We rent out reception robots for trade fairs, hotels and public halls. They are loaded into vans weekly, leaned on by visitors and knocked by luggage, so we need a tougher one that greets people, shows them pages and leads them to a place.

1. Volume: 100 a year. Works cost: 7,000 euros at most.
2. Size: 1,400 mm tall, at most 600 mm wide and 800 mm long over everything.
3. Mass: 45 kg, for two people to lift.
4. A touch screen that shows an A4 page sideways at full size, its middle 900 to 1,100 mm above the floor, for standing and seated visitors. It must also read contactless cards and print 80 mm tickets.
5. Visitors lean on the screen's lower edge with 250 N downward, or push squarely on the screen with 100 N. No wheel may leave the floor.
6. The face turns at least 50 degrees to each side and nods at least 10 degrees each way while the body stands still.
7. It travels at 0.5 m/s or more on hard indoor floors, and over ramps of 5 degrees.
8. It slows near people, stops at a touch and before a stair, and has a latching emergency stop to ISO 13850. Once stopped, staff must be able to push it away.
9. It works 8 hours on one charge at 24 V. It must charge on our present docks, which have two level contact strips, 92 and 112 mm above the floor.
10. On site, one person changes the battery in ten minutes. A broken outer panel is changed with hand tools in an hour.
11. The maker is a small builder of light machines and display units. Tooling for the whole robot may cost 40,000 euros, and two fitters must finish one robot in a day.

---

**What a leaning visitor asks of the base**

1. The lean governs. A standing visitor looks down at the screen, so I lean it 42° from upright, with its middle 991 mm high. Its lower edge then lies 414 mm ahead of the axle. A base that reached that far would stand where the visitor's feet go, so weight and wheel positions must hold the robot down.

2. Two driven wheels stand on the middle axle, so that it turns on the spot. Supports stand in front and behind. With all wheels rigid, an uneven floor would lift the driven ones, so these are sprung and the body stands level on the other four. The springs also push the body up, which costs stability. Each spring gives 141 N at 48 mm from the arm's pivot, and the tyre is at 116 mm: 141 × 48/116 = 58 N. The drive's own weight brings it to about 96 N per tyre.

3. The front supports are omni wheels, touching 210 mm ahead of the axle. A 50 mm castor with 23 mm of trail sweeps 48 mm round its pivot. Within the same front limit it would touch only 164 mm ahead when driving forward.
   - Omni wheels, at 476 N of weight centred about 14 mm ahead of the axle: 476 × 0.196 − 2 × 96 × 0.210 = 53 N·m. The lean needs 250 × 0.204 = 51 N·m.
   - Castors: 40 N·m on a lever of 0.250 m, so they fail at 160 N.

   Behind, two plate castors carry the body, but they stand too far forward yet for the push of 100 N.

4. The deck over the base is 5 mm steel, about 4.1 kg. Aluminium would save 2.7 kg and almost reach the mass target, but the rear wheels would then lift at about 232 N. Until the wheels stand further out, the lean wins over the mass, which stays open.

**From the screen's edge to the floor**

5. A column carries screen, head and body shells: two 20 × 40 aluminium profiles, 140 mm between centres. Load-bearing shells would save it, but then a cracked panel would stop the robot. A welded frame would need a jig and straightening. Profiles are only sawn, tapped and drilled, and spring pins in them set the heights of cross bars, tray, screen arms and neck.

6. Two 4 mm steel arms hold the screen. Each takes about 53 N·m at its front rail screws. With the holes taken out, its 58 mm depth leaves about 1,570 mm³, so 34 MPa. With the lean at a corner, one arm can take 250 × 276/164 = 421 N, so 114 MPa, against 235 MPa at yield. Gussets tie the rails to the deck, and four posts tie the deck to the chassis.

7. The tablet's back is 4 mm ABS, where the other shells are 3 mm, because it carries the lean from the bezel to the four VESA screws. I estimate 23 MPa, and 6 mm of sag at the edge, both to be tested.

**Driving, and stopping at a touch**

8. Each wheel has a 24 V, 60 W gear motor: 0.19 N·m × 50 × 0.75 = 7 N·m at 60 rpm. On 200 mm wheels that is 0.63 m/s. A 5° ramp takes 476 × sin 5° = 41 N. With 35 N for rolling and starting, each wheel needs 3.8 N·m. The gearhead is rated for 500 N of radial load and carries the wheel directly.

9. At the foot of that ramp the tyres must sink 210 × sin 5° × 194/404 = 8.8 mm. The arms allow 10.1 mm.

10. A laser scanner looks out through a slot round the front of the base. Ultrasonic sensors cover what it misses, and the robot slows to 0.25 m/s near anything. Stopping within 18 mm then takes 0.25²/(2 × 0.018) = 1.7 m/s², or 84 N at the tyres. The bumper slides 20 mm. Drop sensors see the floor 210 mm ahead of the front wheels; a stop from full speed takes about 115 mm.

11. The stop button's two contacts each open one of two relays in series and one torque-off input of both drivers. The wheel brakes then close. A second button lifts them while it is held, so that staff can push the robot.

**A head that looks at the visitor**

12. Pan: a servo of 3 N·m stall drives a hollow shaft through a 2:1 belt, limited to 5 N·m. Starting the head, about 0.02 kg·m² at 8 rad/s², takes 0.16 N·m, against 1.4 N·m rated. The shaft runs in two 6905 bearings, 21 mm apart. A 50 N pull at the head's middle loads the upper one with about 400 N, against a static rating near 4 kN. Putting the servo straight under the neck would block the cables, which climb through the 18 mm bore.

13. Tilt: a second servo of this type drives the head directly, opposite a small ball bearing. A head of about 1.2 kg, 20 mm off balance, needs 0.24 N·m, against 0.75 N·m rated. Range is 60° each way in pan. In tilt it is 15° forward and 17° backward, about a neck that leans 6° forward: with 15° backward, the face would nod only 9° up from level. The notch in the head shell stops the tilt, so it reaches 3 mm further behind the neck than before it.

**Power and cables**

14. The units take 52 W, converters and idle drives 8 W, and driving 45 W for a third of the time: 75 W. Nine tenths of a 756 Wh pack lasts 9 hours.

15. The trunk for power and the controllers' bus climbs one rail and the scanner's cable the other, both behind the scanner. The head's cables have a slack loop at the tilt axis. Sprung shoes at the back meet the dock's strips.

**How it is made at 100 a year**

- Large shells: vacuum-formed ABS, trimmed on a router. Injection moulds for more than a dozen large shells would break the tooling limit. Forming asks for draft, open shapes and an even wall. Hood halves share one tool, and so do console halves. The scanner slot's collar is formed whole, then sawn in two.
- Visor: formed from smoked polycarbonate.
- Screw blocks and pillars: printed and bonded in, since a formed shell can't have bosses. Only the small ears are moulded.
- Chassis, deck, arms and brackets: laser-cut steel, bent where needed, zinc plated. Tray, yoke and head frame: aluminium sheet.
- Pan shaft, housing and pins: turned. Swing blocks, axle blocks and posts: sawn from bar.
- Bought: motors, wheels, servos, bearings, battery, displays, sensors, computer, printer and card readers.

**Assembly and service**

1. Build both drives on the bench; fit them, the posts and the small wheels to the chassis.
2. Add bumper, battery, motor drivers and base board, then the skirts with their sensors.
3. Set on the deck with rails and scanner; add gussets, slot covers, tray, computer and tablet arms.
4. Fit the neck as one unit, then chest front, console and tablet.
5. Build up the head, then close waist, chest back and hood, and hang the belly shield.

For the battery: two screws free the rear hood half, which slides out under the collar. Two thumb screws free the strap. Once its lead is unplugged from the base board, the pack lifts out by its handle. The wheel pods come off by thumb screws behind the hood. The belly shield is held by magnets, for changing ticket rolls.

**Check against the brief**

The wheels further out, the screen closer to the chest, the contact strips, grips and lashing points, and the aluminium deck and screen arms named below are not in the model that follows yet. Moving the wheels and the screen holds up its release, because until then the robot can tip onto someone.

- Works cost, tooling and fitting time: not costed. Priced parts and tools, and a timed first build, must show them before release. Formed shells, shared tools, sawn profiles and flat-cut steel serve them.
- Size: met. About 1,397 mm tall, 516 mm wide over the pods, 697 mm from tablet to docking shoes.
- Mass: missed, at an estimated 48.5 kg. The steel deck is the main choice behind it. Once the wheels stand further out, the deck must be aluminium, which leaves 45.8 kg, and the screen arms too; what the larger base adds has to be worked out, and saved elsewhere.
- Lifting and weekly van loading: not shown. Grips and lashing points aren't in the model yet; they must be added, then tested with shaking and knocks.
- Screen: met, 324 × 214 mm, middle at 991 mm. Card readers and an 80 mm printer are fitted.
- Lean of 250 N: at the middle of the edge, the rear wheels lift at a calculated 259 N; toward a corner, one of them lifts before 250 N, so there it is missed. The margin is thin and depends on the springs, so it is to be tested. All four small wheels must stand further out, lengthwise and sideways, and the screen closer to the chest; how far has to be worked out for the corner at 45 kg, within 600 × 800 mm. It takes room from the visitor's feet, and ramps may then ask for more arm travel.
- Push of 100 N: missed. The braked tyres press harder on the floor through their arms, so the front wheels start to lift at about 79 N at the screen's top, and at about 95 N at its middle. I expect the robot to slide before it goes over, which needs a test. The castors must go back far enough to hold 100 N at the screen's top.
- Face: met. It turns 60° each way. Measured from level, it nods 15 + 6 = 21° down and 17 − 6 = 11° up.
- Speed: met, 0.63 m/s. Ramp: met for spring travel; grip to be tested.
- Slowing near people: sensors fitted, to be tested. Stopping at a touch: missed at the screen, whose edge leads the bumper by 135 mm, and at the sides and back; all need contact strips before release. At the bumper, braking takes load off the tyres, so 84 N asks for a grip of 42/(96 − 42 × 89/116) = 0.66. Smooth floors may give less, so a lower speed or a longer slide has to be worked out, and tested there. Stopping before a stair: to be tested there too. Emergency stop: to be assessed to ISO 13850. Pushing it away with the brakes lifted: to be tested, as the gear motors turn with the wheels.
- Running time: 9 hours from an estimated load, to be tested. Supply: met, 24 V. Dock heights: met, with shoes at 102 ± 10 = 92 and 112 mm. Whether the docks give the pack its 29.4 V and 6 A must be asked of the buyer.
- Battery and panel changes: to be timed. The scanner slot's floor, collar and ceiling are halves that close round the column, and come out sideways once the waist is off. In one piece, each would have to be threaded over the bare column, and changing it would miss the hour.
- Weak spot: sideways, a wheel starts to lift at about 28 N·m, or 23 N at 1.2 m. The base as drawn is too narrow for much more. Luggage can knock harder than that, so the wheels' new track must also be worked out, and tested, against going over sideways.

design.py (build123d, millimetres) builds the pieces and their assembly, and ends with product, the parts list, where each made piece names the folder of its shop programs. Its other words: bodies: what moves as one, the first standing still; joins: how the copies of a body hold; joints: a tree, each at 0 in the pose drawn; stops: copies that meet at the end of a range; couples: gears, screws, belts and cables; rolls: how it runs on the floor; springs: their two ends; order: each copy with the way it comes from, and how far; show: about six seconds of the product at work; along: threaded on before the wire is fixed; carries: the load of its use; yearly: how many are made in a year; spec: the ratings, loads, sizes and flows of such a product; drives: what moves each axis; harnesses: wires and cables with their ends, holds and runs, cut to length. Part 1 of 4:

FILE: design.py
"""Reception and guide robot: two driven wheels, a chest tablet, and a head that pans and tilts."""
import math
from functools import cache

from build123d import *


def sin(angle):
    return math.sin(math.radians(angle))


def cos(angle):
    return math.cos(math.radians(angle))


def tan(angle):
    return math.tan(math.radians(angle))


def grid(dx, dy, x=0, y=0):
    return [(x + i * dx / 2, y + j * dy / 2) for j in (-1, 1) for i in (1, -1)]


def pair(x, y=0):
    return [(x, y), (-x, y)]


def ring(d, count, start=0):
    return [(d / 2 * cos(start + 360 * k / count), d / 2 * sin(start + 360 * k / count)) for k in range(count)]


# ---- Skin
WALL = 3  # of all formed shells but the tablet's back
DRAFT = 1.5
SEAM = 0.2  # each half shell ends this far short of its parting plane
PLAY = 0.1  # between a formed face and what lies against it
HEM_Z = 20
# Rows of a lofted half: height, half width at the seam, depth from the seam, half width of its flat crown.
HOOD_ROWS = [(145, 274, 217, 138), (195, 269, 214, 130), (245, 254, 211, 96), (295, 234, 208, 53), (345, 216, 205, 15)]
SKIRT_ROWS = [(-5, 266, 200, 150), (45, 266, 200, 150), (95, 266, 200, 150), (145, 266, 200, 148),
              (195, 260, 200, 135), (245, 245, 200, 100), (295, 225, 200, 55), (345, 205, 200, 12)]
CHEST_FRONT_ROWS = [(560, 149, 152, 6), (640, 156, 155, 22), (720, 165, 150, 66), (800, 174, 144, 116), (880, 179, 139, 134),
                    (960, 179, 137, 134), (1040, 175, 136, 132), (1120, 165, 135, 129), (1200, 149, 135, 122)]
CHEST_BACK_ROWS = [(560, 149, 148, 6), (640, 156, 152, 16), (720, 165, 155, 31), (800, 174, 158, 47), (880, 179, 160, 60),
                   (960, 179, 157, 68), (1040, 175, 144, 70), (1120, 165, 113, 67), (1200, 149, 64, 58)]
HOOD_Z, HOOD_TOP, HOOD_EDGE, SKIRT_TOP = 152, 345, 8, 326
SKIRT_X = SKIRT_ROWS[0][2]
POD_Z, POD_R, POD_FACE_R, POD_DEPTH, POD_BULGE, POD_EDGE = 128, 171, 128, 50, 7, 8
POD_RING_R, POD_DISC_R, POD_DISC_T = 123, 108, 5
ARCH_R, ARCH_LEAVES, ARCH_END_Y = 190, 38, 244  # the hood's wheel arch runs out from this angle into its lower edge
WHEEL_NOTCH_R, POD_SCREW_R, POD_SCREW_TURNS = 108, 140, (0, 90, 180)  # a pod comes off for work on its wheel
BUMPER_AXES, BUMPER_Z, BUMPER_CENTRE_Y, BUMPER_TOP, BUMPER_HALF, BUMPER_EDGE, BUMPER_GAP = (212, 132), 50, -146, 104, 186, 6, 2
BUMPER_DRAFT = 3
SONAR_Z, SONAR_D, SONAR_PITCH = 125, 16, 26
SONAR_TURNS = (22, 63)  # round the skirt's quarter, from its seam
STRIP_Z, STRIP_SECTION, STRIP_TURNS = 140, (3, 8), (1, 38)
SLOT_TOP, COLLAR_R, COLLAR_TAPER, COLLAR_FRONT, SLOT_SCREWS = 387, 198, 6, -32, pair(8, -42)
SLOT_FLOOR_R, SLOT_FLOOR_TOP = 170, HOOD_TOP + 1  # the halves of the hood slide out from under the collar
COLUMN_WAY, COLUMN_WAY_Y, COLLAR_POSTS = (250, 130), 48, [*pair(145, 10), *pair(80, 140)]
SLOT_CUT = 0.5  # the slot's floor, collar and ceiling are halves that close round the column; each ends this far short of the middle
WAIST_CURVE = [(194, SLOT_TOP), (170, 480), (166, 599)]  # radius, height
WAIST_LIP = (156, 609)
WAIST_SHIFT = 4  # each half is this much less than half round, for draft
CHEST_Z, CHEST_FLAT, CHEST_EDGE = WAIST_LIP[1] + 2 * SEAM, -125, 12
SHOULDER_Z, SHOULDER_Y, SHOULDER_LEAN = 1171, -8, 6
CAP_CORNERS = [(145, -120, 22), (161, -6, 130), (133, 87, 80)]  # x, y, radius
CAP_H, CAP_EDGE, CAP_HOLE = 17, 10, 40
BIB = [(100, 910), (113, 1120), (128, 1144), (128, 1157)]  # x, z
BIB_T = 2
BELLY_Z, BELLY_R, BELLY_RIM_T, LENS_Y = 657, 90, 5, -153
SHIELD_Z, SHIELD_R, SHIELD_HALF, SHIELD_DRAFT, SHIELD_EDGE = 650, 111, 152, 4, 6
SHIELD_RIDGE_Y, SHIELD_LEAN, SHIELD_CROWN = -203, 9, 178
TICKET_Z, TICKET_SLOT, PAPER_LAMP_Z, PAPER_LAMP_HOLE = 808, (84, 8), 770, 9
FINGER_SLOT, FINGER_SLOT_Y = (40, 13), -170  # under the tip of the shield
TABLET_AT, TABLET_LEAN = (0, -316, 991), 42
TABLET_SIZE, TABLET_CORNER, TABLET_T, BEZEL_T, BEZEL_EDGE = (388, 298), 12, 26, 5, 2
TABLET_WALL = 4  # of its back, which carries a visitor's lean from the bezel to the VESA screws
BEZEL_BREAK = 0.4  # chamfer round the window, where fingers run off the glass
DISPLAY, SCREEN, BEZEL_WINDOW = (372, 262, 12), (324, 214), (364, 252)
REBATE = 1  # in the bezel, for the display
CONSOLE_SIZE, CONSOLE_FACE_T, CONSOLE_Z, CONSOLE_CHIN, WING_DEPTHS = (504, 148), 4, 828, (36, -234), (75, 40)
CONSOLE_EDGE, CONSOLE_DRAFT = 8, 3
READER_AT, READER_FACE = (220, 0), (44, 80)
HEAD_UP, HEAD_R = 137, 90  # its centre above the shoulder
HEAD_ARCS = [(400, 13), (130, 27), (68, 46)]  # radius and angle, from the crown toward an ear
EAR_X, EAR_SPIGOT, VISOR_SLANT = 143, (49.4, 1.5, 5), 35  # the spigot's radius
FACE_SCREEN, FACE_Z = (154, 86), 2  # 7 inch, seen through the smoked visor
HEAD_PAN, HEAD_TILT = -41, -4
NECK_ROWS = [(18, 33, 31), (30, 39, 35), (44.5, 58, 48)]  # height, half width, half depth
NECK_LIP, NECK_NOTCH, NECK_NOTCH_Y = 1.5, (40, 87), 1.5  # the notch is longer behind the neck, where the head tilts further

# ---- Fasteners
CLEAR = {2: 2.4, 2.5: 2.9, 3: 3.4, 4: 4.5, 5: 5.5, 6: 6.6}
CAP_HEADS = {2: (3.8, 1.5), 2.5: (4.5, 2), 3: (5.5, 2.5), 4: (7, 3), 5: (8.5, 4), 6: (10, 5)}  # ISO 4762: head, key
BUTTON_HEADS = {3: (5.7, 1.65, 2), 4: (7.6, 2.2, 2.5), 6: (10.5, 3.3, 4)}  # ISO 7380: head, height, key
INSERT = (4, 5, 8)  # thread, hole, length
LEAD = 0.5  # lead-in chamfer
BOARD_T, STANDOFF, FLANGE_T = 1.6, 12, 3
# Hexagon standoffs: thread, flats, length, stud.
BOARD_STANDOFF, BEZEL_SPACER, COLLAR_POST = (3, 5.5, STANDOFF, 6), (3, 5.5, TABLET_T - BEZEL_T - TABLET_WALL, 4.5), (4, 7, SLOT_TOP - WALL - SLOT_FLOOR_TOP, 10)
THREAD = {2.5: 5, 3: 9, 4: 12, 5: 16, 6: 17}  # depth of blind threads
PITCH = {2: 0.4, 2.5: 0.45, 3: 0.5, 4: 0.7, 5: 0.8, 6: 1, 22: 1.5, 25: 1.5}
SUNK_HEAD = 13.44  # ISO 10642 M6

# ---- Chassis
# It stands level on two omni wheels in front and two swivel castors behind; the drive wheels are sprung.
CASTOR_AT, CASTOR_H, CASTOR_D, CASTOR_T, CASTOR_TRAIL, CASTOR_HOLES = (128, 171), 70, 50, 3, 23, grid(48, 48)
CASTORS = dict(zip(("rear left", "rear right"), pair(*CASTOR_AT)))
# The omni wheels neither trail nor swivel, so they stand close behind the bumper at its stop, and carry a lean on the tablet.
OMNI_AT, OMNI_D, OMNI_W, OMNI_HUB = (100, -210), 50, 28, (16, 29.6)
OMNI_ROLLERS, OMNI_ROLLER, OMNI_PIN_D = 4, (13, 20), 3  # in each of two rows; diameter and length
STUB, STUB_HEAD, STUB_THREAD, STUB_NECK = (8, 30), (13, 5.5, 4), (6, 11), (4.6, 2.6)  # their axles: ISO 7379
AXLE_BLOCK, AXLE_BLOCK_HOLES = (20, 35, 54), [(0, -8.5), (0, 8.5)]
AXLE_BLOCK_X = OMNI_AT[0] - (STUB[1] + AXLE_BLOCK[0]) / 2
CHASSIS_T, CHASSIS_CORNER = 5, 20
CHASSIS_TOP = CASTOR_H + CHASSIS_T
CHASSIS_EDGE = [(78, -235), (118, -204), (162, -204), (194, -160), (194, 160), (162, 204), (104, 239), (40, 256)]
WHEEL_BAY, MOTOR_BAY = (166, -134, 104), (44, -48, 48)  # inner x, front, back
DECK_TOP, DECK_T, DECK_SIZE = HOOD_TOP - WALL, 5, (418, 386)
POSTS, POST_D = grid(236, 292), 16  # the rear two over the castors; the battery and its strap pass between them
POST_H = DECK_TOP - DECK_T - CHASSIS_TOP
DECK_WAY, DECK_WAY_Y, DECK_WINDOWS, DECK_WINDOW_D = (100, 70), 28, [*pair(125, -70), *pair(42, -66), (0, 125)], 66
HOOD_SCREWS = grid(90, 396)
BATTERY, BATTERY_Y, BATTERY_PAD = (170, 150, 110), 125, (150, 26, 6)
CRADLE_T, CRADLE_L, CRADLE_HOLES, STRAP_W, STRAP_HOLES = 1.5, 216, grid(196, 100), 30, pair(98, 0)
DRIVER, DRIVERS_AT, DRIVER_HOLES = (56, 84, 28), pair(138, 93), grid(40, 74)
DROP_TURN, DROP_D, DROP_DEPTH, DROP_SLANT = 42, 14, 18, 30  # the beams meet the floor 210 ahead of the omni wheels
HATCH, HATCH_Z = (240, 400), 165  # in the skirts, under each half of the hood: for fuses in front, and the battery behind
# The robot backs on to a dock with two level strips; the sprung shoes stand 8 beyond the hood, and give 6.
CONTACT_Y, CONTACT_Z, CONTACT, CONTACT_HOLES, CONTACT_NOSE = 245, 102, (40, 18, 50), pair(27), (36, 44, 22)
SHOE, SHOE_PITCH = (24, 10, 15), 20
SONAR_DEPTH, STRIP_TAIL, READER_DEPTH, STOP_DEPTH, MAIN_SWITCH_DEPTH = 20, 6, 16, 47, 36
BASE_BOARD, BASE_BOARD_Y, BASE_BOARD_HOLES = (200, 120), -115, [*grid(190, 110), *pair(30, 5)]
SCANNER_Y, SCANNER_D, SCANNER_H, SCANNER_HOLE, SCANNER_HOLES = -156, 72, 41, 76, ring(52, 4, 45)

# ---- Bumper slide
# Scanner and ultrasonic sensors slow the robot to 0.25 m/s near anything. From there it stops in 18, within the bumper's travel.
BUMPER_TRAVEL, SLIDE_PLAY = 20, 0.3
BEAM, BEAM_Y, TONGUE = (140, 21), -252, (48, 9)  # width and height of each; the beam's back
GUIDE, GUIDE_SCREWS, GUIDE_FOOT, GUIDE_LEDGE = (124, 32, 42), pair(32, -216), 20, (50, 22, 11)
GUIDE_Y, NOSE_CLEAT_TURN = BEAM_Y + BUMPER_TRAVEL, 5  # its front stops the beam; its ledge holds the noses of the skirts
GUIDE_HEADROOM = (1, 2.5)  # over the tongue, at the front and at the back: a low push bows the tongue, and the roof stays clear of it
SLIDE_BUSH_Y, SLIDE_BUSH_D, SLIDE_BUSH_FLANGE, TONGUE_WEB = 0, 8, (14, 1.5), 5  # the web runs under the flange
RETURN_X, RETURN_Z, RETURN_SEATS = 48, 9, (BEAM_Y - 6, GUIDE_Y + GUIDE[1] - 4)
RETURN_WIRE, RETURN_D, RETURN_COILS, RETURN_FREE = 0.9, 12, 12, 70  # the two hold the bumper out with 13 N, and with 29 N at its stop
SWITCH, SWITCHES_AT, SWITCH_HOLES, SWITCH_PLUNGER = (20, 10, 6.4), pair(37, -193), pair(4.75, -2), 1.5
STRIKER, STRIKER_Y = (90, 8), SWITCHES_AT[0][1] + SWITCH[1] / 2 + SWITCH_PLUNGER  # it holds both plungers in by 1, as drawn, until the bumper moves

# ---- Wheel drives: stations along the axle, from the centre plane
AXLE_Z, WHEEL_X, TYRE_W, RIM_D = 100, 200, 36, 164
GEARHEAD_X, GEARHEAD, GEARHEAD_HOLES, PILOT_D, MOTOR_SHAFT, SHAFT_COLLAR = 170, 80, ring(94, 4, 45), 34, 15, 20
MOTOR_X, BRAKE_X, BRAKE = GEARHEAD_X - 45, GEARHEAD_X - 85, (66, 20)
HUB_X, HUB_END, WHEEL_WASHER = 184, 214, (6.6, 22, 2)
WHEEL_KEY, WHEEL_KEY_FLOOR, MOTOR_SOCKET = (5, 20, 199), 4.5, (-44, 0, MOTOR_X - 20)  # DIN 6885: width, length, station
SWING_Y, SWING_Z, SWING, SWING_T, SWING_EYE, SWING_WEB = -116, CHASSIS_TOP + 14, 5, 5, 32, 92  # each wheel rises and falls by 10
WHEEL_TRAVEL = -SWING_Y * sin(SWING)
SWING_BLOCK, SWING_BLOCK_HOLES, SWING_PLAY, SWING_SPIGOT = (40, 45, 30), grid(18, 32), 0.2, 12
SWING_BUSH, SWING_BUSH_FLANGE = (16, 18, 12), (24, 1)
SWING_BLOCK_X = GEARHEAD_X - SWING_PLAY - SWING_BUSH_FLANGE[1] - SWING_BLOCK[0] / 2
SPRING_AT, SPRING_POST, BUFFER, TAB_W, TAB_HOLE, TAB_Z = (147, -68), (8, 65), (20, 25), 34, 13, SWING_Z + 16
SPRING_Z, SPRING_TOP = TAB_Z + SWING_T, CHASSIS_TOP + SPRING_POST[1]
SPRING_WIRE, SPRING_D, SPRING_COILS, SPRING_FREE = 2.8, 27, 5, 46  # 141 N; with its drive's weight, a tyre presses on the floor with 96 N

# ---- Column
BAR_T, BAR_W, BAR_LENGTHS, BAR_SLOT, BAR_ZS = 4, 22, (310, 338), 13, (490, 575, 690, 1020)
FRONT_BAR_Z = 950  # this bar holds the chest front while the back is off
BAR_SCREW_UP, BAR_PIN_UP = -4, 5
RAIL_PIN, RAIL_PIN_HOLE, RAIL_PIN_SLOT = (4, 20), 4.2, 6  # spring pins in the rails set the height of all that is screwed to them
RAIL, RAIL_X, RAIL_TOP, RAIL_THREAD = (20, 40), 70, 1160, 15
RAIL_Y, RAIL_SIDE, RAIL_BACK = BAR_T / 2 + RAIL[1] / 2, RAIL_X + RAIL[0] / 2, BAR_T / 2 + RAIL[1]
RAIL_SLOT = [(3.1, 0), (3.1, -1.8), (5.5, -1.8), (5.5, -3.2), (2.7, -6.1)]  # half of a 6 mm slot
RAIL_CORES = grid(2 * RAIL_X, RAIL[0], 0, RAIL_Y)
SHEET_T, RAIL_WASHER = 4, (10, 1)
GUSSET_H, GUSSET_SPAN, GUSSET_FOOT = 110, (-10, 96), 32
GUSSET_SCREWS, GUSSET_FEET = grid(RAIL[0], 70, RAIL_Y, DECK_TOP + 62), [(RAIL_SIDE + 21, y) for y in (2, 84)]
ARM_SCREWS, ARM_ROOT, ARM_FLANGE = grid(RAIL[0], 42, RAIL_Y, 865), (836, 894), (40, 116)
ARM_PINS = [(y, sum(ARM_ROOT) / 2) for y, _ in ARM_SCREWS[:2]]
VESA, FACE_SCREWS, TABLET_WAY = grid(100, 100), pair(50), 40
BEZEL_SCREWS = [(x, y) for y in (-136, 136) for x in (-165, 0, 165)]
DISPLAY_PAD, DISPLAY_PADS = (25, 220, 8), pair(150)
CLEAT, CLEAT_HOLE, CLEAT_BEVEL, BOND = (26, 18, 14), 19, 4, 0.25  # the hole's distance from the wall; the glue line
ACCESS_D, CAP_GAP = 10, 0.4
SKIRT_CLEAT_Y, SKIRT_CLEAT_TURN = 143, 29
CONSOLE_SCREWS = [spot for span in (200, 288) for spot in grid(span, CONSOLE_SIZE[1] - 2 * (WALL + CLEAT_HOLE + 0.05))]
ARM_WAY, ARM_WAY_Y, ARM_EYE = (180, 50), 33, ((6, -75), 56)
TRAY, TRAY_Z = (220, 400), 830
TRAY_SCREWS, TRAY_PIN_Z = grid(2 * RAIL_X, TRAY[1] - 24, 0, TRAY_Z), 654
COMPUTER, COMPUTER_Z, COMPUTER_HOLES = (130, 90, 38), 700, grid(2 * RAIL_X, 60)
BODY_BOARD, BODY_BOARD_Z, BODY_BOARD_HOLES = (150, 80), 864, [*grid(2 * RAIL_X, 70), (0, -35), (0, 35)]
TRAY_WAYS = [((100, 44), 800), ((100, 22), 918)]  # size, height
SPEAKERS_AT, SPEAKER, SPEAKER_HOLES = pair(RAIL_X, 968), (62, 48), [(0, -35), (0, 35)]
FAN_AT, FAN, FAN_HOLES, GRILLE_D = (0, 975), (60, 15), grid(50, 50), 4
FAN_SLOTS, FAN_SLOT_W, GUARD_T = [(6, 54), (18, 38)], 8, 1  # x and length; too narrow for a finger
PANEL_ZS, PANEL_HOLE, PANEL_NUT = (1065, 850, 800), 22.5, (22, 27, 4)  # stop button, brake release, main switch
CHEST_WINDOWS = [((96, 22), 1140), ((180, 190), 927), ((40, 24), 790), ((30, 30), BELLY_Z)]  # size, height
PRINTER, PRINTER_Z = (104, 56, 80), 792
PRINTER_HOLES = grid(84, 36)
MAGNET, MAGNET_STUD, STRIKE = (13, 4.5), 6, (22, 1.5)  # for a new paper roll, a finger under its tip peels the belly shield off with 15 N
BELLY_BOARD, BELLY_BOARD_HOLES = 150, ring(90, 3, 90)

# ---- Neck and head
NECK_PLATE, NECK_FLANGE = (-85, 56), 48
NECK_SCREWS = [(RAIL_Y + y, SHOULDER_Z - 28) for y in (-RAIL[0] / 2, RAIL[0] / 2)]
NECK_PINS = [(NECK_SCREWS[1][0], NECK_SCREWS[1][1] - 9)]
CAP_SCREWS = [*pair(62, -75), *pair(48, 36)]
PAN_BEARING, PAN_GAP, HOUSING_D, PAN_FLANGE, PAN_HOLES = (25, 42, 9), 12, 52, (74, 6), ring(63, 4, 45)  # 6905
PAN_LOW = -SHEET_T - 2 * PAN_BEARING[2] - PAN_GAP
NECK_D, NECK_BORE, NECK_TOP, NECK_END, STOP_DISC = 35, 18, 77, -68, (58, 1, 7)
PAN_RANGE, TILT_RANGE, OVERRUN, PAN_STOP_R, PIN = 60, (-17, 15), 5, 24, (5, 10)  # tilt is backward, forward
COLLAR_SCREW_Z, COLLAR_GRIP = 27, 5
BELT_PITCH, BELT_W, PULLEY_TEETH, BELT_SPAN = 3, 9, (48, 24), 57.35  # HTD 3M, 225 long
PULLEY_W, PULLEY_HUB, PULLEY_SCREW_Z, PULLEY_SCREW_HOLE, SHAFT_THREAD = 12, 40, -42.5, 4.2, (1.5, 11)
SERVO, SERVO_NOSE, HORN, HORN_HOLES = (28.5, 46.5, 34), 11.25, (18, 7), ring(12, 4, 45)
SERVO_PLATE, SERVO_PLATE_Y, SERVO_PLATE_SCREWS, BELT_TAKE_UP = (108, 66, 2), -76, [(45, -70), (-21, -70)], 4
SERVO_Z = -SHEET_T - SERVO_PLATE[2]
BELT_Z = SERVO_Z - SERVO[2] - HORN[1] - PULLEY_W / 2
SERVO_HOLES = grid(22, 40, 0, SERVO_NOSE - SERVO[1] / 2)
DEPTH_CAMERA, DEPTH_CAMERA_Y, DEPTH_CAMERA_HOLES = (90, 25, 25), -100, pair(22.5)
YOKE_T, YOKE_HALF, YOKE_W, YOKE_HOLES = 3, 55, 42, ring(27, 4, 45)
TILT_BEARING = (8, 16, 5)  # 688
TILT_SEAT = TILT_BEARING[1] + 0.03  # for retaining compound
FRAME_T, FRAME_HALF, FRAME_BACK, FRAME_FRONT, FRAME_H, FRAME_TAB = 3, YOKE_HALF - YOKE_T + HORN[1], 58, -35, 62, 36
HEAD_PAD, HEAD_PAD_HOLES, HEAD_PAD_GRIP, HEAD_ACCESS_D = (76, 36), grid(56, 18), 6, 7
PILLAR_X, PILLAR_D, PILLAR_BORE, PILLAR_GRIP = 104, 16, 8, 5  # two screws from behind hold the visor
FACE_DISPLAY, FACE_DISPLAY_HOLES, FACE_DISPLAY_WAY = (165, 100, 6), grid(110, 72), (26, 16)
FACE_PLATE_T, FACE_PLATE_HOLES = 2, grid(176, 44)
FACE_PLATE = [(186, 56), (124, 86), (76, 132)]  # three rectangles, one over another
FACE_CAMERA_Z, FACE_LENS_D, FACE_CAMERA_HOLES = -56, 10, pair(11)
MICROPHONE_Z, MICROPHONE_XS, MICROPHONE_HOLES = 57, (-45, -15, 15, 45), pair(30)

# ---- Cable ways and tie mounts
TIE_MOUNT, GROMMET_T, WAY_CORNER = (19, 4.5), 1.2, 10
FEED_TIE_Z, CHARGE_TIE_ZS, CHARGE_TIE, COVER_TIES = 230, (270, 120), (-78, 212), {"low": (22, 720), "middle": (36, 900), "high": (36, 1025)}
SKIRT_TIE_Y, SKIRT_TIE_Z, DECK_TIE_X, DECK_TIE_Y, ARM_TIE_Y, BELLY_TIE_X = 85, 240, 36, -20, -65, 10
SKIRT_TIE_ZS, RAIL_TIES = (135, 200), {"low": 465, "high": 605}
TRAY_TIES = {"tray 1": (44, 740), "tray -1": (-44, 740), "head": (-10, 885), "depth camera": (-32, 885)}
BAR_TIES = {"pan bar": 42, "head bar": 0, "camera bar": -32}

# ---- Frames
LOW, HIGH = (Align.CENTER, Align.CENTER, Align.MIN), (Align.CENTER, Align.CENTER, Align.MAX)
UP, DOWN, FRONT, BACK, ACROSS = (0, 0, 1), (0, 0, -1), (0, -1, 0), (0, 1, 0), (1, 0, 0)
HERE, FLIP, ABOUT = Pos(0, 0, 0), Rot(180, 0, 0), Rot(0, 0, 180)
FORWARD, BACKWARD, LEFTWARD = Rot(90, 0, 0), Rot(-90, 0, 0), Rot(0, 90, 0)  # where z then points
SIDES = (HERE, ABOUT)  # the robot's left is +x
TABLET = Pos(TABLET_AT) * Rot(90 - TABLET_LEAN, 0, 0)
CONSOLE = TABLET * Pos(0, 0, -TABLET_T - PLAY - CONSOLE_FACE_T)
NECK = Pos(0, SHOULDER_Y, SHOULDER_Z) * Rot(SHOULDER_LEAN, 0, 0)
PAN = NECK * Rot(0, 0, HEAD_PAN)
YOKE = PAN * Pos(0, 0, HEAD_UP)
HEAD = YOKE * Rot(HEAD_TILT, 0, 0)
HEAD_SEAM = Rot(90 - VISOR_SLANT, 0, 0)  # the parting of visor and head shell, in the head
FACE = HEAD_SEAM.inverse()
SIDEWAYS = Plane.YZ.location  # z to the left, y up
DRIVE = Pos(0, 0, AXLE_Z) * LEFTWARD
CASTOR_AXLE = Pos(-CASTOR_TRAIL, 0, CASTOR_D / 2 - CASTOR_H) * FORWARD
OMNI_SEATS = [Rot(0, 0, 180 * k / OMNI_ROLLERS) * Pos((OMNI_D - OMNI_ROLLER[0]) / 2, 0, (-1) ** k * OMNI_W / 4) * FORWARD for k in range(2 * OMNI_ROLLERS)]
CHEST = Pos(0, CHEST_FLAT, 0) * FORWARD
REAR = Pos(0, RAIL_BACK + SHEET_T, 0) * ABOUT * FORWARD  # on the tray
PAN_SERVO = Pos(0, -BELT_SPAN, SERVO_Z - SERVO[2]) * FLIP * Rot(0, 0, 90)  # in the neck
TILT_SERVO = YOKE * SIDEWAYS * Pos(0, 0, YOKE_HALF - YOKE_T)
EYES = HEAD * FORWARD * Pos(0, 0, STANDOFF - FRAME_FRONT)  # the back of the face plate


def point(frame, x=0, y=0, z=0):
    return (frame * Pos(x, y, z)).position


def way(frame, x=0, y=0, z=0):
    return point(frame, x, y, z) - frame.position


def both_sides(half):
    """A closed outline from its half at +x."""
    return [*half, *((-x, *rest) for x, *rest in reversed(half))]


def spots(frame, points, z=0, turn=HERE):
    return [frame * Pos(x, y, z) * turn for x, y in points]


def drill(places, d, depth):
    """Holes down the z of each place, in the part being built."""
    with Locations(*places):
        Cylinder(d / 2, depth, align=HIGH, mode=Mode.SUBTRACT)


# ---- The bodies that the shells are cut from; with a wall, each gives the room inside
def row_at(rows, z):
    near = sorted(rows, key=lambda row: abs(row[0] - z))[:4]
    shares = [math.prod((z - other[0]) / (row[0] - other[0]) for other in near if other is not row) for row in near]
    return [sum(share * row[k] for share, row in zip(shares, near)) for k in (1, 2, 3)]


def skin_point(rows, z, turn, wall=0, draft=DRAFT):
    """On a half that faces -y: turn is 0 at the seam and 90 where the flat crown begins."""
    def outer(height, angle):
        half, depth, flat = row_at(rows, height)
        lean = tan(draft) * depth
        return Vector(flat + (half - flat - lean) * cos(angle) + lean * (1 - sin(angle)), -depth * sin(angle), height)

    normal = (outer(z + 10, turn) - outer(z - 10, turn)).cross(outer(z, turn + 0.1) - outer(z, turn - 0.1)).normalized()
    level = Vector(normal.X, normal.Y, 0)
    return outer(z, turn) - level * (wall / level.length ** 2)


def skin_section(rows, z, wall, first, draft):
    """Two curved flanks from the turn "first" to the crown, joined by straight lines."""
    count = round((90 - first) / 12)
    step = (90 - first) / count
    points = [skin_point(rows, z, first + k * step, wall, draft) for k in range(count + 1)]
    ends = [(skin_point(rows, z, t + 0.5, wall, draft) - skin_point(rows, z, t - 0.5, wall, draft)) * step for t in (first, 90)]
    flank = Edge.make_spline(points, ends, parameters=list(range(count + 1)), scale=False)
    across = [Edge.make_line(p, (-p.X, p.Y, z)) for p in (points[-1], points[0])]
    return Face(Wire([flank, across[0], flank.mirror(Plane.YZ), across[1]]))


def skin_loft(rows, low, high, wall, first=-5, draft=DRAFT):
    count = round((high - low) / 36)
    with BuildPart() as body:
        loft([skin_section(rows, low + (high - low) * k / count, wall, first, draft) for k in range(count + 1)])
    return body.part


def skirt_place(z, turn, wall=0, side=1, end=-1):
    """On the skirt at that side (x) and end (y), with z pointing out and y up."""
    p, before, after = (skin_point(SKIRT_ROWS, z, turn + step, wall) for step in (0, -1, 1))
    out = Vector(side * (before.X - after.X), end * (before.Y - after.Y), 0).normalized()
    return Plane((-side * p.Y, end * p.X, z), (-out.Y, out.X, 0), out).location


def sonar_places(side):
    rear = skirt_place(SONAR_Z, SONAR_TURNS[0], 0, side, 1)
    return [*(skirt_place(SONAR_Z, turn, 0, side) for turn in SONAR_TURNS), rear]


def drop_places(side):
    return [skirt_place(SONAR_Z, DROP_TURN, 0, side, end) for end in (-1, 1)]


def back_place(z):
    """On the middle of the back, with z pointing out."""
    low, mid, high = (row_at(CHEST_BACK_ROWS, z + step)[1] for step in (-10, 0, 10))
    return Plane((0, mid, z), (-1, 0, 0), (0, 20, low - high)).location


@cache
def hood_body(wall=0):
    with BuildPart() as body:
        add(skin_loft(HOOD_ROWS, HOOD_ROWS[0][0], HOOD_TOP - wall, wall, -90, 0), rotation=(0, 0, 90))
        fillet(body.faces().sort_by(Axis.Z)[-1].edges(), HOOD_EDGE - wall)
    return body.part


@cache
def skirt_body(wall=0):
    with BuildPart() as body:
        add(skin_loft(SKIRT_ROWS, HEM_Z - 10 - wall, SKIRT_TOP + 10 + wall, wall), rotation=(0, 0, 90))
    return body.part


@cache
def chest_front_body(wall=0):
    with BuildPart() as body:
        add(skin_loft(CHEST_FRONT_ROWS, CHEST_Z - 10 - wall, SHOULDER_Z + 10 + wall, wall))
        split(bisect_by=Plane.XZ.offset(-CHEST_FLAT - wall), keep=Keep.BOTTOM)
        fillet(body.faces().sort_by(Axis.Y)[0].edges().sort_by(SortBy.LENGTH)[-2:], CHEST_EDGE - wall)
    return body.part


@cache
def chest_back_body(wall=0):
    with BuildPart() as body:
        add(skin_loft(CHEST_BACK_ROWS, CHEST_Z - 10 - wall, SHOULDER_Z + 20 + wall, wall), rotation=(0, 0, 180))
    return body.part


@cache
def waist_body(wall=0):
    with BuildPart() as body:
        with BuildSketch(Plane.XZ.offset(-WAIST_SHIFT)) as profile:
            with BuildLine():
                flank = ThreePointArc(*WAIST_CURVE)
                foot, peak = flank @ 0 - (flank % 0) * 15, flank @ 1 + (Vector(WAIST_LIP) - flank @ 1) * 2.5
                Polyline(flank @ 1, peak, (-10, peak.Y), (-10, foot.Y), foot, flank @ 0)
            make_face()
            fillet(profile.vertices().sort_by_distance((*WAIST_CURVE[-1], 0))[0], 2 * WALL)
            if wall:
                offset(amount=-wall, kind=Kind.INTERSECTION)
            split(bisect_by=Plane.YZ)
        revolve(axis=Axis((0, WAIST_SHIFT, 0), (0, 0, -1)), revolution_arc=180)
    return body.part


@cache
def pod_body(wall=0):
    with BuildPart() as body:
        with BuildSketch(Plane.XZ) as profile:
            with BuildLine():
                flank = SagittaArc((POD_R, 0), (POD_FACE_R, POD_DEPTH), -POD_BULGE)
                foot = flank @ 0 - (flank % 0) * 12
                Polyline(flank @ 1, (-10, POD_DEPTH), (-10, foot.Y), foot, flank @ 0)
            make_face()
            fillet(profile.vertices().sort_by_distance((POD_FACE_R, POD_DEPTH, 0))[0], POD_EDGE)
            if wall:
                offset(amount=-wall, kind=Kind.INTERSECTION)
            split(bisect_by=Plane.YZ)
        revolve()
    return body.part


def tub(outline, height, taper, edge, wall):
    """A drafted body with a rounded top edge. Its outline lies at z = 0, and it runs on 6 below."""
    with BuildPart() as body:
        with BuildSketch(Plane.XY.offset(-6)):
            add(outline)
            if wall:
                offset(amount=-wall / cos(taper))
        extrude(amount=6 + height - wall)
        draft(body.faces().filter_by(Axis.Z, reverse=True), Plane.XY, taper)
        if edge:
            fillet(body.faces().sort_by(Axis.Z)[-1].edges(), edge - wall)
    return body.part


@cache
def collar_body(wall=0):
    with BuildSketch() as outline:
        Circle(COLLAR_R)
        split(bisect_by=Plane.XZ.offset(-COLLAR_FRONT), keep=Keep.BOTTOM)
        fillet(outline.vertices().group_by(Axis.Y)[0], 20)
    return tub(outline.sketch, SLOT_TOP - SLOT_FLOOR_TOP - PLAY, COLLAR_TAPER, 2 * WALL, wall)


@cache
def cap_body(wall=0):
    corners = both_sides(CAP_CORNERS)
    with BuildSketch() as outline:
        Polygon(*[corner[:2] for corner in corners], align=None)
        for x, y, radius in corners:
            fillet(outline.vertices().sort_by_distance((x, y, 0))[0], radius)
    return tub(outline.sketch, CAP_H, 8, CAP_EDGE, wall)


@cache
def tablet_back_body(wall=0):
    with BuildSketch() as outline:
        RectangleRounded(*TABLET_SIZE, TABLET_CORNER)
    return tub(outline.sketch, TABLET_T - BEZEL_T, 4, 8, wall)


def shield_spread():
    """The angle of the shield's straight sides from upright."""
    rise = CONSOLE_Z - SHIELD_Z
    return math.degrees(math.atan2(SHIELD_HALF, rise) - math.asin(SHIELD_R / math.hypot(SHIELD_HALF, rise)))


def shield_outline(grow=0):
    """A V with a round tip, about the tip's centre."""
    spread, radius, top = shield_spread(), SHIELD_R + grow, CONSOLE_Z - SHIELD_Z + 10
    x, y = radius * cos(spread), -radius * sin(spread)
    with BuildSketch() as outline:
        with BuildLine():
            ThreePointArc((-x, y), (0, -radius), (x, y))
            Polyline(*both_sides([(x, y), (x + (top - y) * tan(spread), top)]))
        make_face()
    return outline.sketch


@cache
def shield_body(wall=0):
    """Stands on the chest's flat, with z forward and y up."""
    with BuildPart() as body:
        add(tub(shield_outline(), 120, SHIELD_DRAFT, 0, wall))
        with Locations(Pos(0, 0, CHEST_FLAT - SHIELD_RIDGE_Y) * Rot(SHIELD_LEAN, 0, 0) * Pos(0, 0, -SHIELD_CROWN) * FORWARD):
            Cylinder(SHIELD_CROWN - wall, 600, mode=Mode.INTERSECT)
        crown = body.faces().filter_by(GeomType.CYLINDER)[0]
        fillet(crown.edges().sort_by(Axis.Y)[:-1], SHIELD_EDGE - wall)
    return body.part


def bumper_arch(grow=0):
    """In x and z."""
    with BuildSketch() as arch:
        Polygon(*both_sides([(BUMPER_HALF + HEM_Z * 0.7, 0), (BUMPER_HALF - (BUMPER_TOP - HEM_Z) * 0.7, BUMPER_TOP)]), align=None)
        fillet(arch.vertices().group_by(Axis.Y)[-1], 130)
        if grow:
            offset(amount=grow, kind=Kind.INTERSECTION)
    return arch.sketch


@cache
def bumper_body(wall=0):
    with BuildPart() as body:
        for z in (HEM_Z - 8, BUMPER_TOP + 8):
            with BuildSketch(Plane((0, BUMPER_CENTRE_Y, z))):
                Ellipse(*(half - wall - (z - BUMPER_Z) * tan(BUMPER_DRAFT) for half in BUMPER_AXES))
        loft()
        extrude(Plane.XZ.offset(10 - BUMPER_CENTRE_Y) * bumper_arch(-wall), BUMPER_AXES[1], mode=Mode.INTERSECT)
        nose = body.faces().filter_by(GeomType.BSPLINE)[0]
        fillet(nose.edges().filter_by(lambda e: e.center().Z > HEM_Z), BUMPER_EDGE - wall)
    return body.part


@cache
def head_body(wall=0):
    """Round about x, the tilt axis."""
    with BuildPart() as body:
        with BuildSketch():
            with BuildLine():
                at, heading = Vector(0, HEAD_R - wall), Vector(1, 0)
                radius, angle = HEAD_ARCS[0]
                end = at + Vector(sin(angle), cos(angle) - 1) * (radius - wall)
                arc = ThreePointArc((-end.X, end.Y), at, end)
                for radius, angle in HEAD_ARCS[1:]:
                    arc = JernArc(arc @ 1, arc % 1, radius - wall, -angle)
                    mirror(arc, Plane.YZ)
                tip = arc @ 1
                Polyline(*both_sides([(tip.X, tip.Y), (tip.X, 0)]))
            make_face()
        revolve(axis=Axis.X)
    return body.part


def shell(body, low, high, wall=WALL):
    """A body's wall between two corners of a box, as it comes off the forming tool."""
    with BuildPart() as formed:
        with Locations(low):
            Box(*(b - a for a, b in zip(low, high)), align=Align.MIN)
        add(body(), mode=Mode.INTERSECT)
        add(body(wall), mode=Mode.SUBTRACT)
    return formed.part


# ---- Trim lines
def wheel_arch():
    """In y and z."""
    y, z = ARCH_R * cos(ARCH_LEAVES), POD_Z + ARCH_R * sin(ARCH_LEAVES)
    with BuildSketch() as arch:
        with BuildLine():
            top = ThreePointArc((-y, z), (0, POD_Z + ARCH_R), (y, z))
            sweep_out = TangentArc(top @ 1, (ARCH_END_Y, HOOD_Z - 1), tangent=top % 1)
            mirror(sweep_out, Plane.YZ)
            beyond = sweep_out @ 1 + (sweep_out % 1) * 60
            Polyline(*both_sides([(ARCH_END_Y, HOOD_Z - 1), (beyond.X, beyond.Y), (beyond.X, -ARCH_R)]))
        make_face()
    return arch.sketch


def wheel_notch():
    with BuildSketch() as notch:
        SlotCenterToCenter(2 * (AXLE_Z + round(WHEEL_TRAVEL)), 2 * WHEEL_NOTCH_R, rotation=90)
    return notch.sketch


def window(size, x=0, y=0, corner=6):
    with BuildSketch() as opening:
        with Locations((x, y)):
            RectangleRounded(*size, corner)
    return opening.sketch


def hatch():
    """In x and z."""
    return window(HATCH, 0, HATCH_Z + HATCH[1] / 2, 25)


def dock_window():
    """In x and z."""
    return window([side + 2 for side in CONTACT_NOSE[:2]], 0, CONTACT_Z, 10)


def pod_screws():
    """In y and z."""
    return [(POD_SCREW_R * cos(turn), POD_Z + POD_SCREW_R * sin(turn)) for turn in POD_SCREW_TURNS]


def bumper_trim():
    """The skirt's outline, and a gap round it."""
    with BuildSketch() as trim:
        add(Pos(0, 0, -BUMPER_Z) * skin_section(SKIRT_ROWS, BUMPER_Z, -BUMPER_GAP, -90, 0), rotation=90)
    return trim.sketch


# ---- Shells of the base
def hood_blank():
    return shell(hood_body, (-300, -300, HOOD_Z), (300, -SEAM, HOOD_TOP + 1))


def hood_opening():
    with BuildSketch() as opening:
        Circle(SLOT_FLOOR_R + 1)
        with Locations((0, SCANNER_Y)):
            Circle(SCANNER_HOLE / 2)
    return opening.sketch


def make_hood_half():
    with BuildPart() as hood:
        add(hood_blank())
        extrude(Plane.YZ * wheel_arch(), 300, both=True, mode=Mode.SUBTRACT)
        extrude(Plane.XY.offset(HOOD_TOP) * hood_opening(), 5, both=True, mode=Mode.SUBTRACT)
        drill(spots(HERE, HOOD_SCREWS[:2], HOOD_TOP + 1), CLEAR[4], 2 * WALL)
    return hood.part


def make_slot_floor():
    with BuildPart() as floor:
        with BuildSketch():
            Circle(SLOT_FLOOR_R)
            holes([(0, SCANNER_Y)], SCANNER_HOLE)
            holes([*COLLAR_POSTS, *SLOT_SCREWS], CLEAR[4])
            add(window(COLUMN_WAY, 0, COLUMN_WAY_Y, 20), mode=Mode.SUBTRACT)
        extrude(amount=SLOT_FLOOR_TOP - DECK_TOP)
        split(bisect_by=Plane.YZ.offset(SLOT_CUT))
    return floor.part


def skirt_blank():
    return shell(skirt_body, (SEAM, -300, HEM_Z), (300, 300, SKIRT_TOP))


def skirt_holes(side):
    """Place and diameter: ultrasonic transducers, drop sensors, the pod's screws, the light strip's lead."""
    eyes = [(place, SONAR_D) for sonar in sonar_places(side) for place in spots(sonar, pair(SONAR_PITCH / 2))]
    eyes += [(place, DROP_D) for place in drop_places(side)]
    return [*eyes, *((place, CLEAR[4]) for place in spots(SIDES[side < 0] * SIDEWAYS, pod_screws(), SKIRT_X)), (strip_feed(side), 6)]


def strip_feed(side):
    return skirt_place(STRIP_Z + STRIP_SECTION[1] / 2, 8, 0, side)


@cache
def make_left_skirt():
    with BuildPart() as skirt:
        add(skirt_blank())
        extrude(Plane.YZ * wheel_notch(), 300, mode=Mode.SUBTRACT)
        extrude(Plane.XZ * hatch(), 300, both=True, mode=Mode.SUBTRACT)
        extrude(Plane.XZ * bumper_arch(BUMPER_GAP), 300, mode=Mode.SUBTRACT)  # the bumper slides back into it
        extrude(Plane.XZ * dock_window(), -300, mode=Mode.SUBTRACT)
        for place, d in skirt_holes(1):
            drill([place * Pos(0, 0, 2)], d, 14)
    return skirt.part


def mirrored(piece):
    with BuildPart() as other:
        mirror(piece, Plane.YZ)
    return other.part


def make_right_skirt():
    return mirrored(make_left_skirt())


def make_wheel_pod():
    return shell(pod_body, (-200, HEM_Z - POD_Z, 0), (200, 200, POD_DEPTH + 1))


def make_pod_pillar():
    with BuildPart() as post:
        with Locations((POD_SCREW_R, 0, -PLAY)):
            Cylinder(PILLAR_D / 2, POD_DEPTH, align=LOW)
        add(pod_body(WALL + 0.15), mode=Mode.INTERSECT)
        drill([Pos(POD_SCREW_R, 0, -PLAY) * FLIP], INSERT[1], INSERT[2] + 3)
    return post.part


def make_pod_ring():
    with BuildPart() as part:
        with BuildSketch():
            Circle(POD_RING_R)
            Circle(POD_DISC_R - 15, mode=Mode.SUBTRACT)
            split(bisect_by=Plane.XZ.offset(POD_Z - HEM_Z), keep=Keep.BOTTOM)
        extrude(amount=WALL)
    return part.part


def make_pod_disc():
    with BuildPart() as disc:
        Cylinder(POD_DISC_R, POD_DISC_T, align=LOW)
        fillet(disc.edges().sort_by(Axis.Z)[-1], WALL)
    return disc.part


def bumper_blank():
    return shell(bumper_body, (-300, -300, HEM_Z), (300, BUMPER_CENTRE_Y - 56, BUMPER_TOP + 1))


def make_bumper():
    with BuildPart() as bumper:
        add(bumper_blank())
        extrude(bumper_trim(), 2 * BUMPER_TOP, both=True, mode=Mode.SUBTRACT)
    return bumper.part


def collar_blank():
    return shell(collar_body, (-300, -300, 0), (300, 300, 100))


@cache
def make_left_slot_collar():
    with BuildPart() as collar:
        add(collar_blank())
        extrude(window(COLUMN_WAY, 0, COLUMN_WAY_Y, 20), 100, mode=Mode.SUBTRACT)
        drill(spots(HERE, COLLAR_POSTS, 100), CLEAR[4], 100)
        split(bisect_by=Plane.YZ.offset(SLOT_CUT))
    return collar.part


def make_right_slot_collar():
    return mirrored(make_left_slot_collar())


def make_slot_ceiling():
    with BuildPart() as ceiling:
        with BuildSketch():
            Circle(WAIST_CURVE[0][0] - WAIST_SHIFT - 2 * WALL)
            holes(COLLAR_POSTS, CLEAR[4])
            add(window(COLUMN_WAY, 0, COLUMN_WAY_Y, 20), mode=Mode.SUBTRACT)
        extrude(amount=WALL)
        split(bisect_by=Plane.YZ.offset(SLOT_CUT))
    return ceiling.part


# ---- Shells of the body
@cache
def waist_blank():
    return shell(waist_body, (-300, -300, SLOT_TOP + SEAM), (300, -SEAM, WAIST_LIP[1]))


def waist_notch():
    return Pos(0, SHIELD_Z) * shield_outline(0.6)


def make_waist_front():
    with BuildPart() as waist:
        add(waist_blank())
        extrude(Plane.XZ * waist_notch(), 300, both=True, mode=Mode.SUBTRACT)
    return waist.part


def make_waist_back():
    with BuildPart() as waist:
        add(waist_blank())
        drill(spots(FORWARD, shell_screws(BAR_ZS[:2]), 200), ACCESS_D, 200)
    return waist.part


def chest_front_blank():
    return shell(chest_front_body, (-300, -300, CHEST_Z), (300, -SEAM, SHOULDER_Z + 2))


def chest_windows():
    """In x and z: for the depth camera, the tablet's arms, and the leads of printer and belly light."""
    return [window(size, 0, z) for size, z in CHEST_WINDOWS]


def chest_holes():
    """In x and z: for the printer and the belly board."""
    return shifted(PRINTER_HOLES, [(0, PRINTER_Z)]) + shifted(BELLY_BOARD_HOLES, [(0, BELLY_Z)])


def make_chest_front():
    with BuildPart() as chest:
        add(chest_front_blank())
        split(bisect_by=Plane(NECK).offset(-CAP_GAP), keep=Keep.BOTTOM)
        for opening in chest_windows():
            extrude(Plane.XZ * opening, 300, mode=Mode.SUBTRACT)
        drill(spots(CHEST, chest_holes(), 1), CLEAR[3], 8)
    return chest.part


def chest_back_blank():
    return shell(chest_back_body, (-300, SEAM, CHEST_Z), (300, 300, SHOULDER_Z + 12))


def grille_holes():
    """In x and z, behind the two loudspeakers and the fan."""
    rosette = [(0, 0), *ring(18, 6), *ring(36, 12), *ring(54, 18)]
    return [(x + u, z + v) for x, z in (*SPEAKERS_AT, FAN_AT) for u, v in rosette]


def make_chest_back():
    with BuildPart() as chest:
        add(chest_back_blank())
        split(bisect_by=Plane(NECK).offset(-CAP_GAP), keep=Keep.BOTTOM)
        drill(spots(FORWARD, shell_screws(BAR_ZS[2:])), ACCESS_D, 200)
        drill(spots(FORWARD, grille_holes(), -120), GRILLE_D, 60)
        drill([back_place(z) * Pos(0, 0, 2) for z in PANEL_ZS], PANEL_HOLE, 10)  # IEC 60947-5-1, 22 mm
    return chest.part


def make_bib():
    with BuildPart() as bib:
        with BuildSketch() as outline:
            Polygon(*both_sides(BIB), align=None)
            fillet(outline.vertices(), 4)
            add(chest_windows()[0], mode=Mode.SUBTRACT)
        extrude(amount=BIB_T)
    return bib.part


def make_camera_pane():
    (width, height), z = CHEST_WINDOWS[0]
    with BuildPart() as pane:
        extrude(window((width - 0.2, height - 0.2), 0, z), BIB_T)
    return pane.part


def cap_blank():
    return shell(cap_body, (-300, -300, 0), (300, 300, 100))


def make_shoulder_cap():
    with BuildPart() as cap:
        add(cap_blank())
        drill([Pos(0, 0, CAP_H)], CAP_HOLE, CAP_H)
    return cap.part


def shield_blank():
    return shell(shield_body, (-300, -300, CAP_GAP), (300, CONSOLE_Z - SHIELD_Z - 0.5, 200))


def ticket_slot():
    return window(TICKET_SLOT, 0, TICKET_Z - SHIELD_Z, 3.5)


def finger_slot():
    """In the shield's x and z."""
    return window(FINGER_SLOT, 0, CHEST_FLAT - FINGER_SLOT_Y)


def make_belly_shield():
    with BuildPart() as shield:
        add(shield_blank())
        drill([Pos(0, BELLY_Z - SHIELD_Z, 200)], 2 * BELLY_R, 200)
        drill([Pos(0, PAPER_LAMP_Z - SHIELD_Z, 200)], PAPER_LAMP_HOLE, 200)
        extrude(ticket_slot(), 200, mode=Mode.SUBTRACT)
        extrude(Plane.XZ * finger_slot(), 200, mode=Mode.SUBTRACT)
    return shield.part


def make_belly_rim():
    """A light guide that lines the shield's opening, with a ledge for the lens."""
    seat = CHEST_FLAT - LENS_Y
    with BuildPart() as rim:
        with Locations((0, BELLY_Z - SHIELD_Z, seat - WALL)):
            Cylinder(BELLY_R - 0.15, 100, align=LOW)
            Hole(BELLY_R - BELLY_RIM_T - 6)
        drill([Pos(0, BELLY_Z - SHIELD_Z, seat + 100)], 2 * (BELLY_R - BELLY_RIM_T), 100)
        add(shield_body(), mode=Mode.INTERSECT)
        chamfer(rim.faces().sort_by(Axis.Z)[-1].inner_wires()[0].edges(), 1)
    return rim.part


def make_belly_lens():
    with BuildPart() as lens:
        Cylinder(BELLY_R - BELLY_RIM_T - 0.4, WALL, align=LOW)
    return lens.part

@cache
def console_body(wall=0):
    """Two wings that thin toward their tips, over a chin that meets the shield."""
    half, slope = CONSOLE_SIZE[0] / 2, CONSOLE_SIZE[1] / 2
    upright = CONSOLE.inverse()
    low, chin, root = Vector(half, -slope), point(upright, *CONSOLE_CHIN, CONSOLE_Z), point(upright, SHIELD_HALF + 4, CHEST_FLAT - 0.5, CONSOLE_Z)
    fall = Vector(0, chin.Y - low.Y, chin.Z).normalized()
    tip, lip = (low + fall * (depth - CONSOLE_FACE_T) for depth in WING_DEPTHS)
    facets = [Plane(low, z_dir=fall.cross(Vector(1, 0))),
              Plane(low, z_dir=(1, 0, -tan(CONSOLE_DRAFT))),
              Plane((0, slope), z_dir=(0, 1, -tan(CONSOLE_DRAFT))),
              Plane(root, z_dir=way(upright, y=1)),
              Plane(root, z_dir=way(upright, z=-1)),
              Plane(tip, z_dir=(root - tip).cross(Vector(0, 1))),
              Plane(lip, z_dir=(chin - lip).cross(root - lip))]
    with BuildPart() as body:
        with Locations((0, 0, 20)):
            Box(600, 300, 300, align=HIGH)
        for facet in facets:
            split(bisect_by=facet.offset(-CONSOLE_EDGE), keep=Keep.BOTTOM)
        mirror(about=Plane.YZ, mode=Mode.INTERSECT)
        offset(amount=CONSOLE_EDGE - wall, kind=Kind.ARC)
    return body.part


def console_blank():
    return shell(console_body, (SEAM, -300, -300), (300, 300, -PLAY))


@cache
def make_left_console():
    with BuildPart() as console:
        add(console_blank())
        extrude(window(ARM_WAY, 0, ARM_WAY_Y, 8), -300, mode=Mode.SUBTRACT)
    return console.part


def make_right_console():
    return mirrored(make_left_console())


def make_console_face():
    with BuildPart() as face:
        with BuildSketch():
            RectangleRounded(*CONSOLE_SIZE, CONSOLE_EDGE)
            with Locations(*pair(*READER_AT)):
                RectangleRounded(READER_FACE[0] + 1, READER_FACE[1] + 1, 4, mode=Mode.SUBTRACT)
            Circle(TABLET_WAY / 2, mode=Mode.SUBTRACT)
        extrude(amount=CONSOLE_FACE_T)
        drill(spots(HERE, VESA + FACE_SCREWS + CONSOLE_SCREWS, CONSOLE_FACE_T), CLEAR[4], CONSOLE_FACE_T)
    return face.part


def tablet_back_blank():
    return shell(tablet_back_body, (-300, -300, PLAY), (300, 300, 100), TABLET_WALL)


def make_tablet_back():
    floor = TABLET_T - BEZEL_T
    with BuildPart() as back:
        add(tablet_back_blank())
        drill([Pos(0, 0, floor)], TABLET_WAY, TABLET_WALL)
        drill(spots(HERE, VESA, floor), CLEAR[4], TABLET_WALL)  # VESA 100
        drill(spots(HERE, FACE_SCREWS + CONSOLE_SCREWS, floor), ACCESS_D, TABLET_WALL)
        drill(spots(HERE, BEZEL_SCREWS, floor), CLEAR[3], TABLET_WALL)
    return back.part


def bezel_window():
    return window(BEZEL_WINDOW, corner=3)


def display_rebate():
    return window([side + 4 * PLAY for side in DISPLAY[:2]])


def make_tablet_bezel():
    with BuildPart() as bezel:
        with BuildSketch():
            RectangleRounded(*TABLET_SIZE, TABLET_CORNER)
            add(bezel_window(), mode=Mode.SUBTRACT)
        extrude(amount=BEZEL_T)
        fillet(bezel.faces().sort_by(Axis.Z)[-1].outer_wire().edges(), BEZEL_EDGE)
        chamfer(bezel.faces().sort_by(Axis.Z)[-1].inner_wires()[0].edges(), BEZEL_BREAK)
        extrude(display_rebate(), REBATE, mode=Mode.SUBTRACT)
        drill(spots(HERE, BEZEL_SCREWS, BEZEL_T), 3, BEZEL_T)
    return bezel.part


# ---- Shells of the head
def visor_holes():
    """Places in the head's x and z, and their diameter: camera, microphones."""
    return [([(0, FACE_CAMERA_Z)], FACE_LENS_D + 8), ([(x, MICROPHONE_Z) for x in MICROPHONE_XS], 3)]


def visor_blank():
    return shell(head_body, (SEAM - EAR_X, -100, SEAM), (EAR_X - SEAM, 100, 100))


def make_visor():
    with BuildPart() as visor:
        add(visor_blank())
        for points, d in visor_holes():
            drill(spots(FACE * FORWARD, points, 100), d, 60)
    return visor.part


def head_shell_blank():
    return shell(head_body, (SEAM - EAR_X, -100, -100), (EAR_X - SEAM, 100, -SEAM))


def neck_notch():
    """In the head's x and y: its ends meet the neck, and stop the tilt, just past the range."""
    return window(NECK_NOTCH, 0, NECK_NOTCH_Y, NECK_NOTCH[0] / 2 - 1)


def make_head_shell():
    with BuildPart() as back:
        add(head_shell_blank())
        extrude(Plane(FACE).offset(-100) * neck_notch(), 50, mode=Mode.SUBTRACT)
        drill(spots(FACE * BACKWARD, HEAD_PAD_HOLES, 100), HEAD_ACCESS_D, 30)
        drill(spots(HERE, pair(PILLAR_X)), PILLAR_BORE, HEAD_R)
    return back.part


def make_ear():
    """A dome with a spigot that centres it in the ends of visor and head shell."""
    radius, _, length = EAR_SPIGOT
    rim, lean = EAR_X - PLAY, length * tan(DRAFT)
    with BuildPart() as ear:
        add(head_body())
        split(bisect_by=Plane.YZ.offset(rim))
        with Locations(Pos(rim, 0, 0) * LEFTWARD):
            Cone(radius - lean, radius, length, align=HIGH)
        add(ear_room(), mode=Mode.SUBTRACT)
    return ear.part


def ear_room():
    radius, wall, length = EAR_SPIGOT
    with BuildPart() as room:
        with Locations(Pos(EAR_X - length - 1, 0, 0) * LEFTWARD):
            Cone(radius - wall, radius - wall - HEAD_R * tan(DRAFT), HEAD_R, align=LOW)
        add(head_body(WALL), mode=Mode.INTERSECT)
    return room.part


def make_neck_collar():
    low, top = NECK_ROWS[0][0], NECK_ROWS[-1][0]
    with BuildPart() as collar:
        for z, half_width, half_depth in NECK_ROWS:
            with BuildSketch(Plane.XY.offset(z)):
                Ellipse(half_width, half_depth)
        loft()
        extrude(collar.faces().sort_by(Axis.Z)[-1], NECK_LIP)
        drill([Pos(0, 0, top + NECK_LIP)], NECK_D + 0.4, top + NECK_LIP - low)
        screw = Pos(0, NECK_D / 2 + COLLAR_GRIP, COLLAR_SCREW_Z) * BACKWARD
        drill([screw], CLEAR[3], 10)
        drill([screw * Pos(0, 0, 30)], 6.5, 30)
    return collar.part


# ---- Cleats: blocks that are bonded into the shells and take their screws
# While the glue sets, a shell lies in its trimming nest, and pins on the nest hold the cleats by their screw holes.
def seam_wall(z):
    """The inner face of the body's shells at the side seam."""
    if z > CHEST_Z:
        return skin_point(CHEST_BACK_ROWS, z, 0, WALL).X
    flank = Edge.make_three_point_arc(*WAIST_CURVE)
    return flank.arc_center.X - math.sqrt((flank.radius + WALL) ** 2 - (z - flank.arc_center.Y) ** 2)


def seam_cleat(z, side, end):
    """On the cross bar at that height; a cleat's x points at the wall, and its z away from what it is screwed to."""
    out = Vector(side * 10, 0, seam_wall(z - 5) - seam_wall(z + 5)).normalized()
    reach = CLEAT_HOLE + (BOND if z < CHEST_Z else BOND / 2)
    return Plane((side * seam_wall(z + out.Z * reach) - out.X * reach, end * BAR_T / 2, z), out, (0, end, 0)).location


def shell_screws(heights):
    return [(seam_cleat(z, side, 1).position.X, z) for z in heights for side in (1, -1)]


def shield_cleats():
    spread, lift, places = shield_spread(), STRIKE[1] + MAGNET[1], []
    for side in (1, -1):
        out, along = Vector(side * cos(spread), 0, -sin(spread)), Vector(side * sin(spread), 0, cos(spread))
        for run in (85, 150):
            at = Vector(0, CHEST_FLAT - lift, SHIELD_Z) + out * (SHIELD_R - lift * tan(SHIELD_DRAFT) - WALL - CLEAT_HOLE - PLAY) + along * run
            places.append(Plane(at, out, (0, -1, 0)).location)
    return places


def end_cleat(z, turn, side, end):
    wall = skirt_place(z, turn, WALL + CLEAT_HOLE + BOND, side, end)
    return Plane(wall.position, way(wall, z=1), UP).location


def skirt_cleats(side):
    flank = [Plane((side * (SKIRT_X - WALL - CLEAT_HOLE - PLAY), end * SKIRT_CLEAT_Y, CHASSIS_TOP), (side, 0, 0), UP).location for end in (-1, 1)]
    return [*flank, end_cleat(CHASSIS_TOP, SKIRT_CLEAT_TURN, side, 1)]


def nose_cleat(side):
    return end_cleat(CHASSIS_TOP + GUIDE[2], NOSE_CLEAT_TURN, side, -1)


def cleat(bevel, hole, depth):
    length, width, height = CLEAT
    with BuildPart() as block:
        with BuildSketch(Plane.XZ):
            heel = CLEAT_HOLE - length
            Polygon((heel, 0), (CLEAT_HOLE, 0), (CLEAT_HOLE - height * tan(bevel), height), (heel, height), align=None)
        extrude(amount=width / 2, both=True)
        fillet(block.edges().filter_by(Axis.Z).group_by(Axis.X)[0], 5)
        drill([FLIP], hole, depth)
    return block.part


def make_insert_cleat():
    return cleat(CLEAT_BEVEL, INSERT[1], INSERT[2] + 3)


def make_screw_cleat():
    return cleat(CLEAT_BEVEL, CLEAR[4], CLEAT[2])


def make_skirt_cleat():
    return cleat(0, INSERT[1], INSERT[2] + 3)


def make_nose_cleat():
    return cleat(0, CLEAR[4], CLEAT[2])


def pillar(*bores):
    """From the head's seam to its wall; each bore is diameter, from, to."""
    with BuildPart() as post:
        with Locations((PILLAR_X, 0)):
            Cylinder(PILLAR_D / 2, HEAD_R, align=LOW)
        add(head_body(WALL + 0.15), mode=Mode.INTERSECT)
        for d, low, high in bores:
            drill([Pos(PILLAR_X, 0, high)], d, high - low)
    return post.part


def make_visor_pillar():
    return pillar((INSERT[1], 0, INSERT[2] + 3))


def make_shell_pillar():
    return pillar((CLEAR[4], 0, PILLAR_GRIP), (PILLAR_BORE, PILLAR_GRIP, HEAD_R))


def make_head_pad():
    with BuildPart() as pad:
        extrude(Plane.XY.offset(FRAME_BACK + FRAME_T) * window(HEAD_PAD), HEAD_R)
        add(head_body(WALL + 0.15), mode=Mode.INTERSECT)
        seats = spots(HERE, HEAD_PAD_HOLES, FRAME_BACK + FRAME_T + HEAD_PAD_GRIP)
        drill(seats, CLEAR[3], HEAD_PAD_GRIP)
        drill([seat * Pos(0, 0, 30) for seat in seats], HEAD_ACCESS_D, 30)
    return pad.part
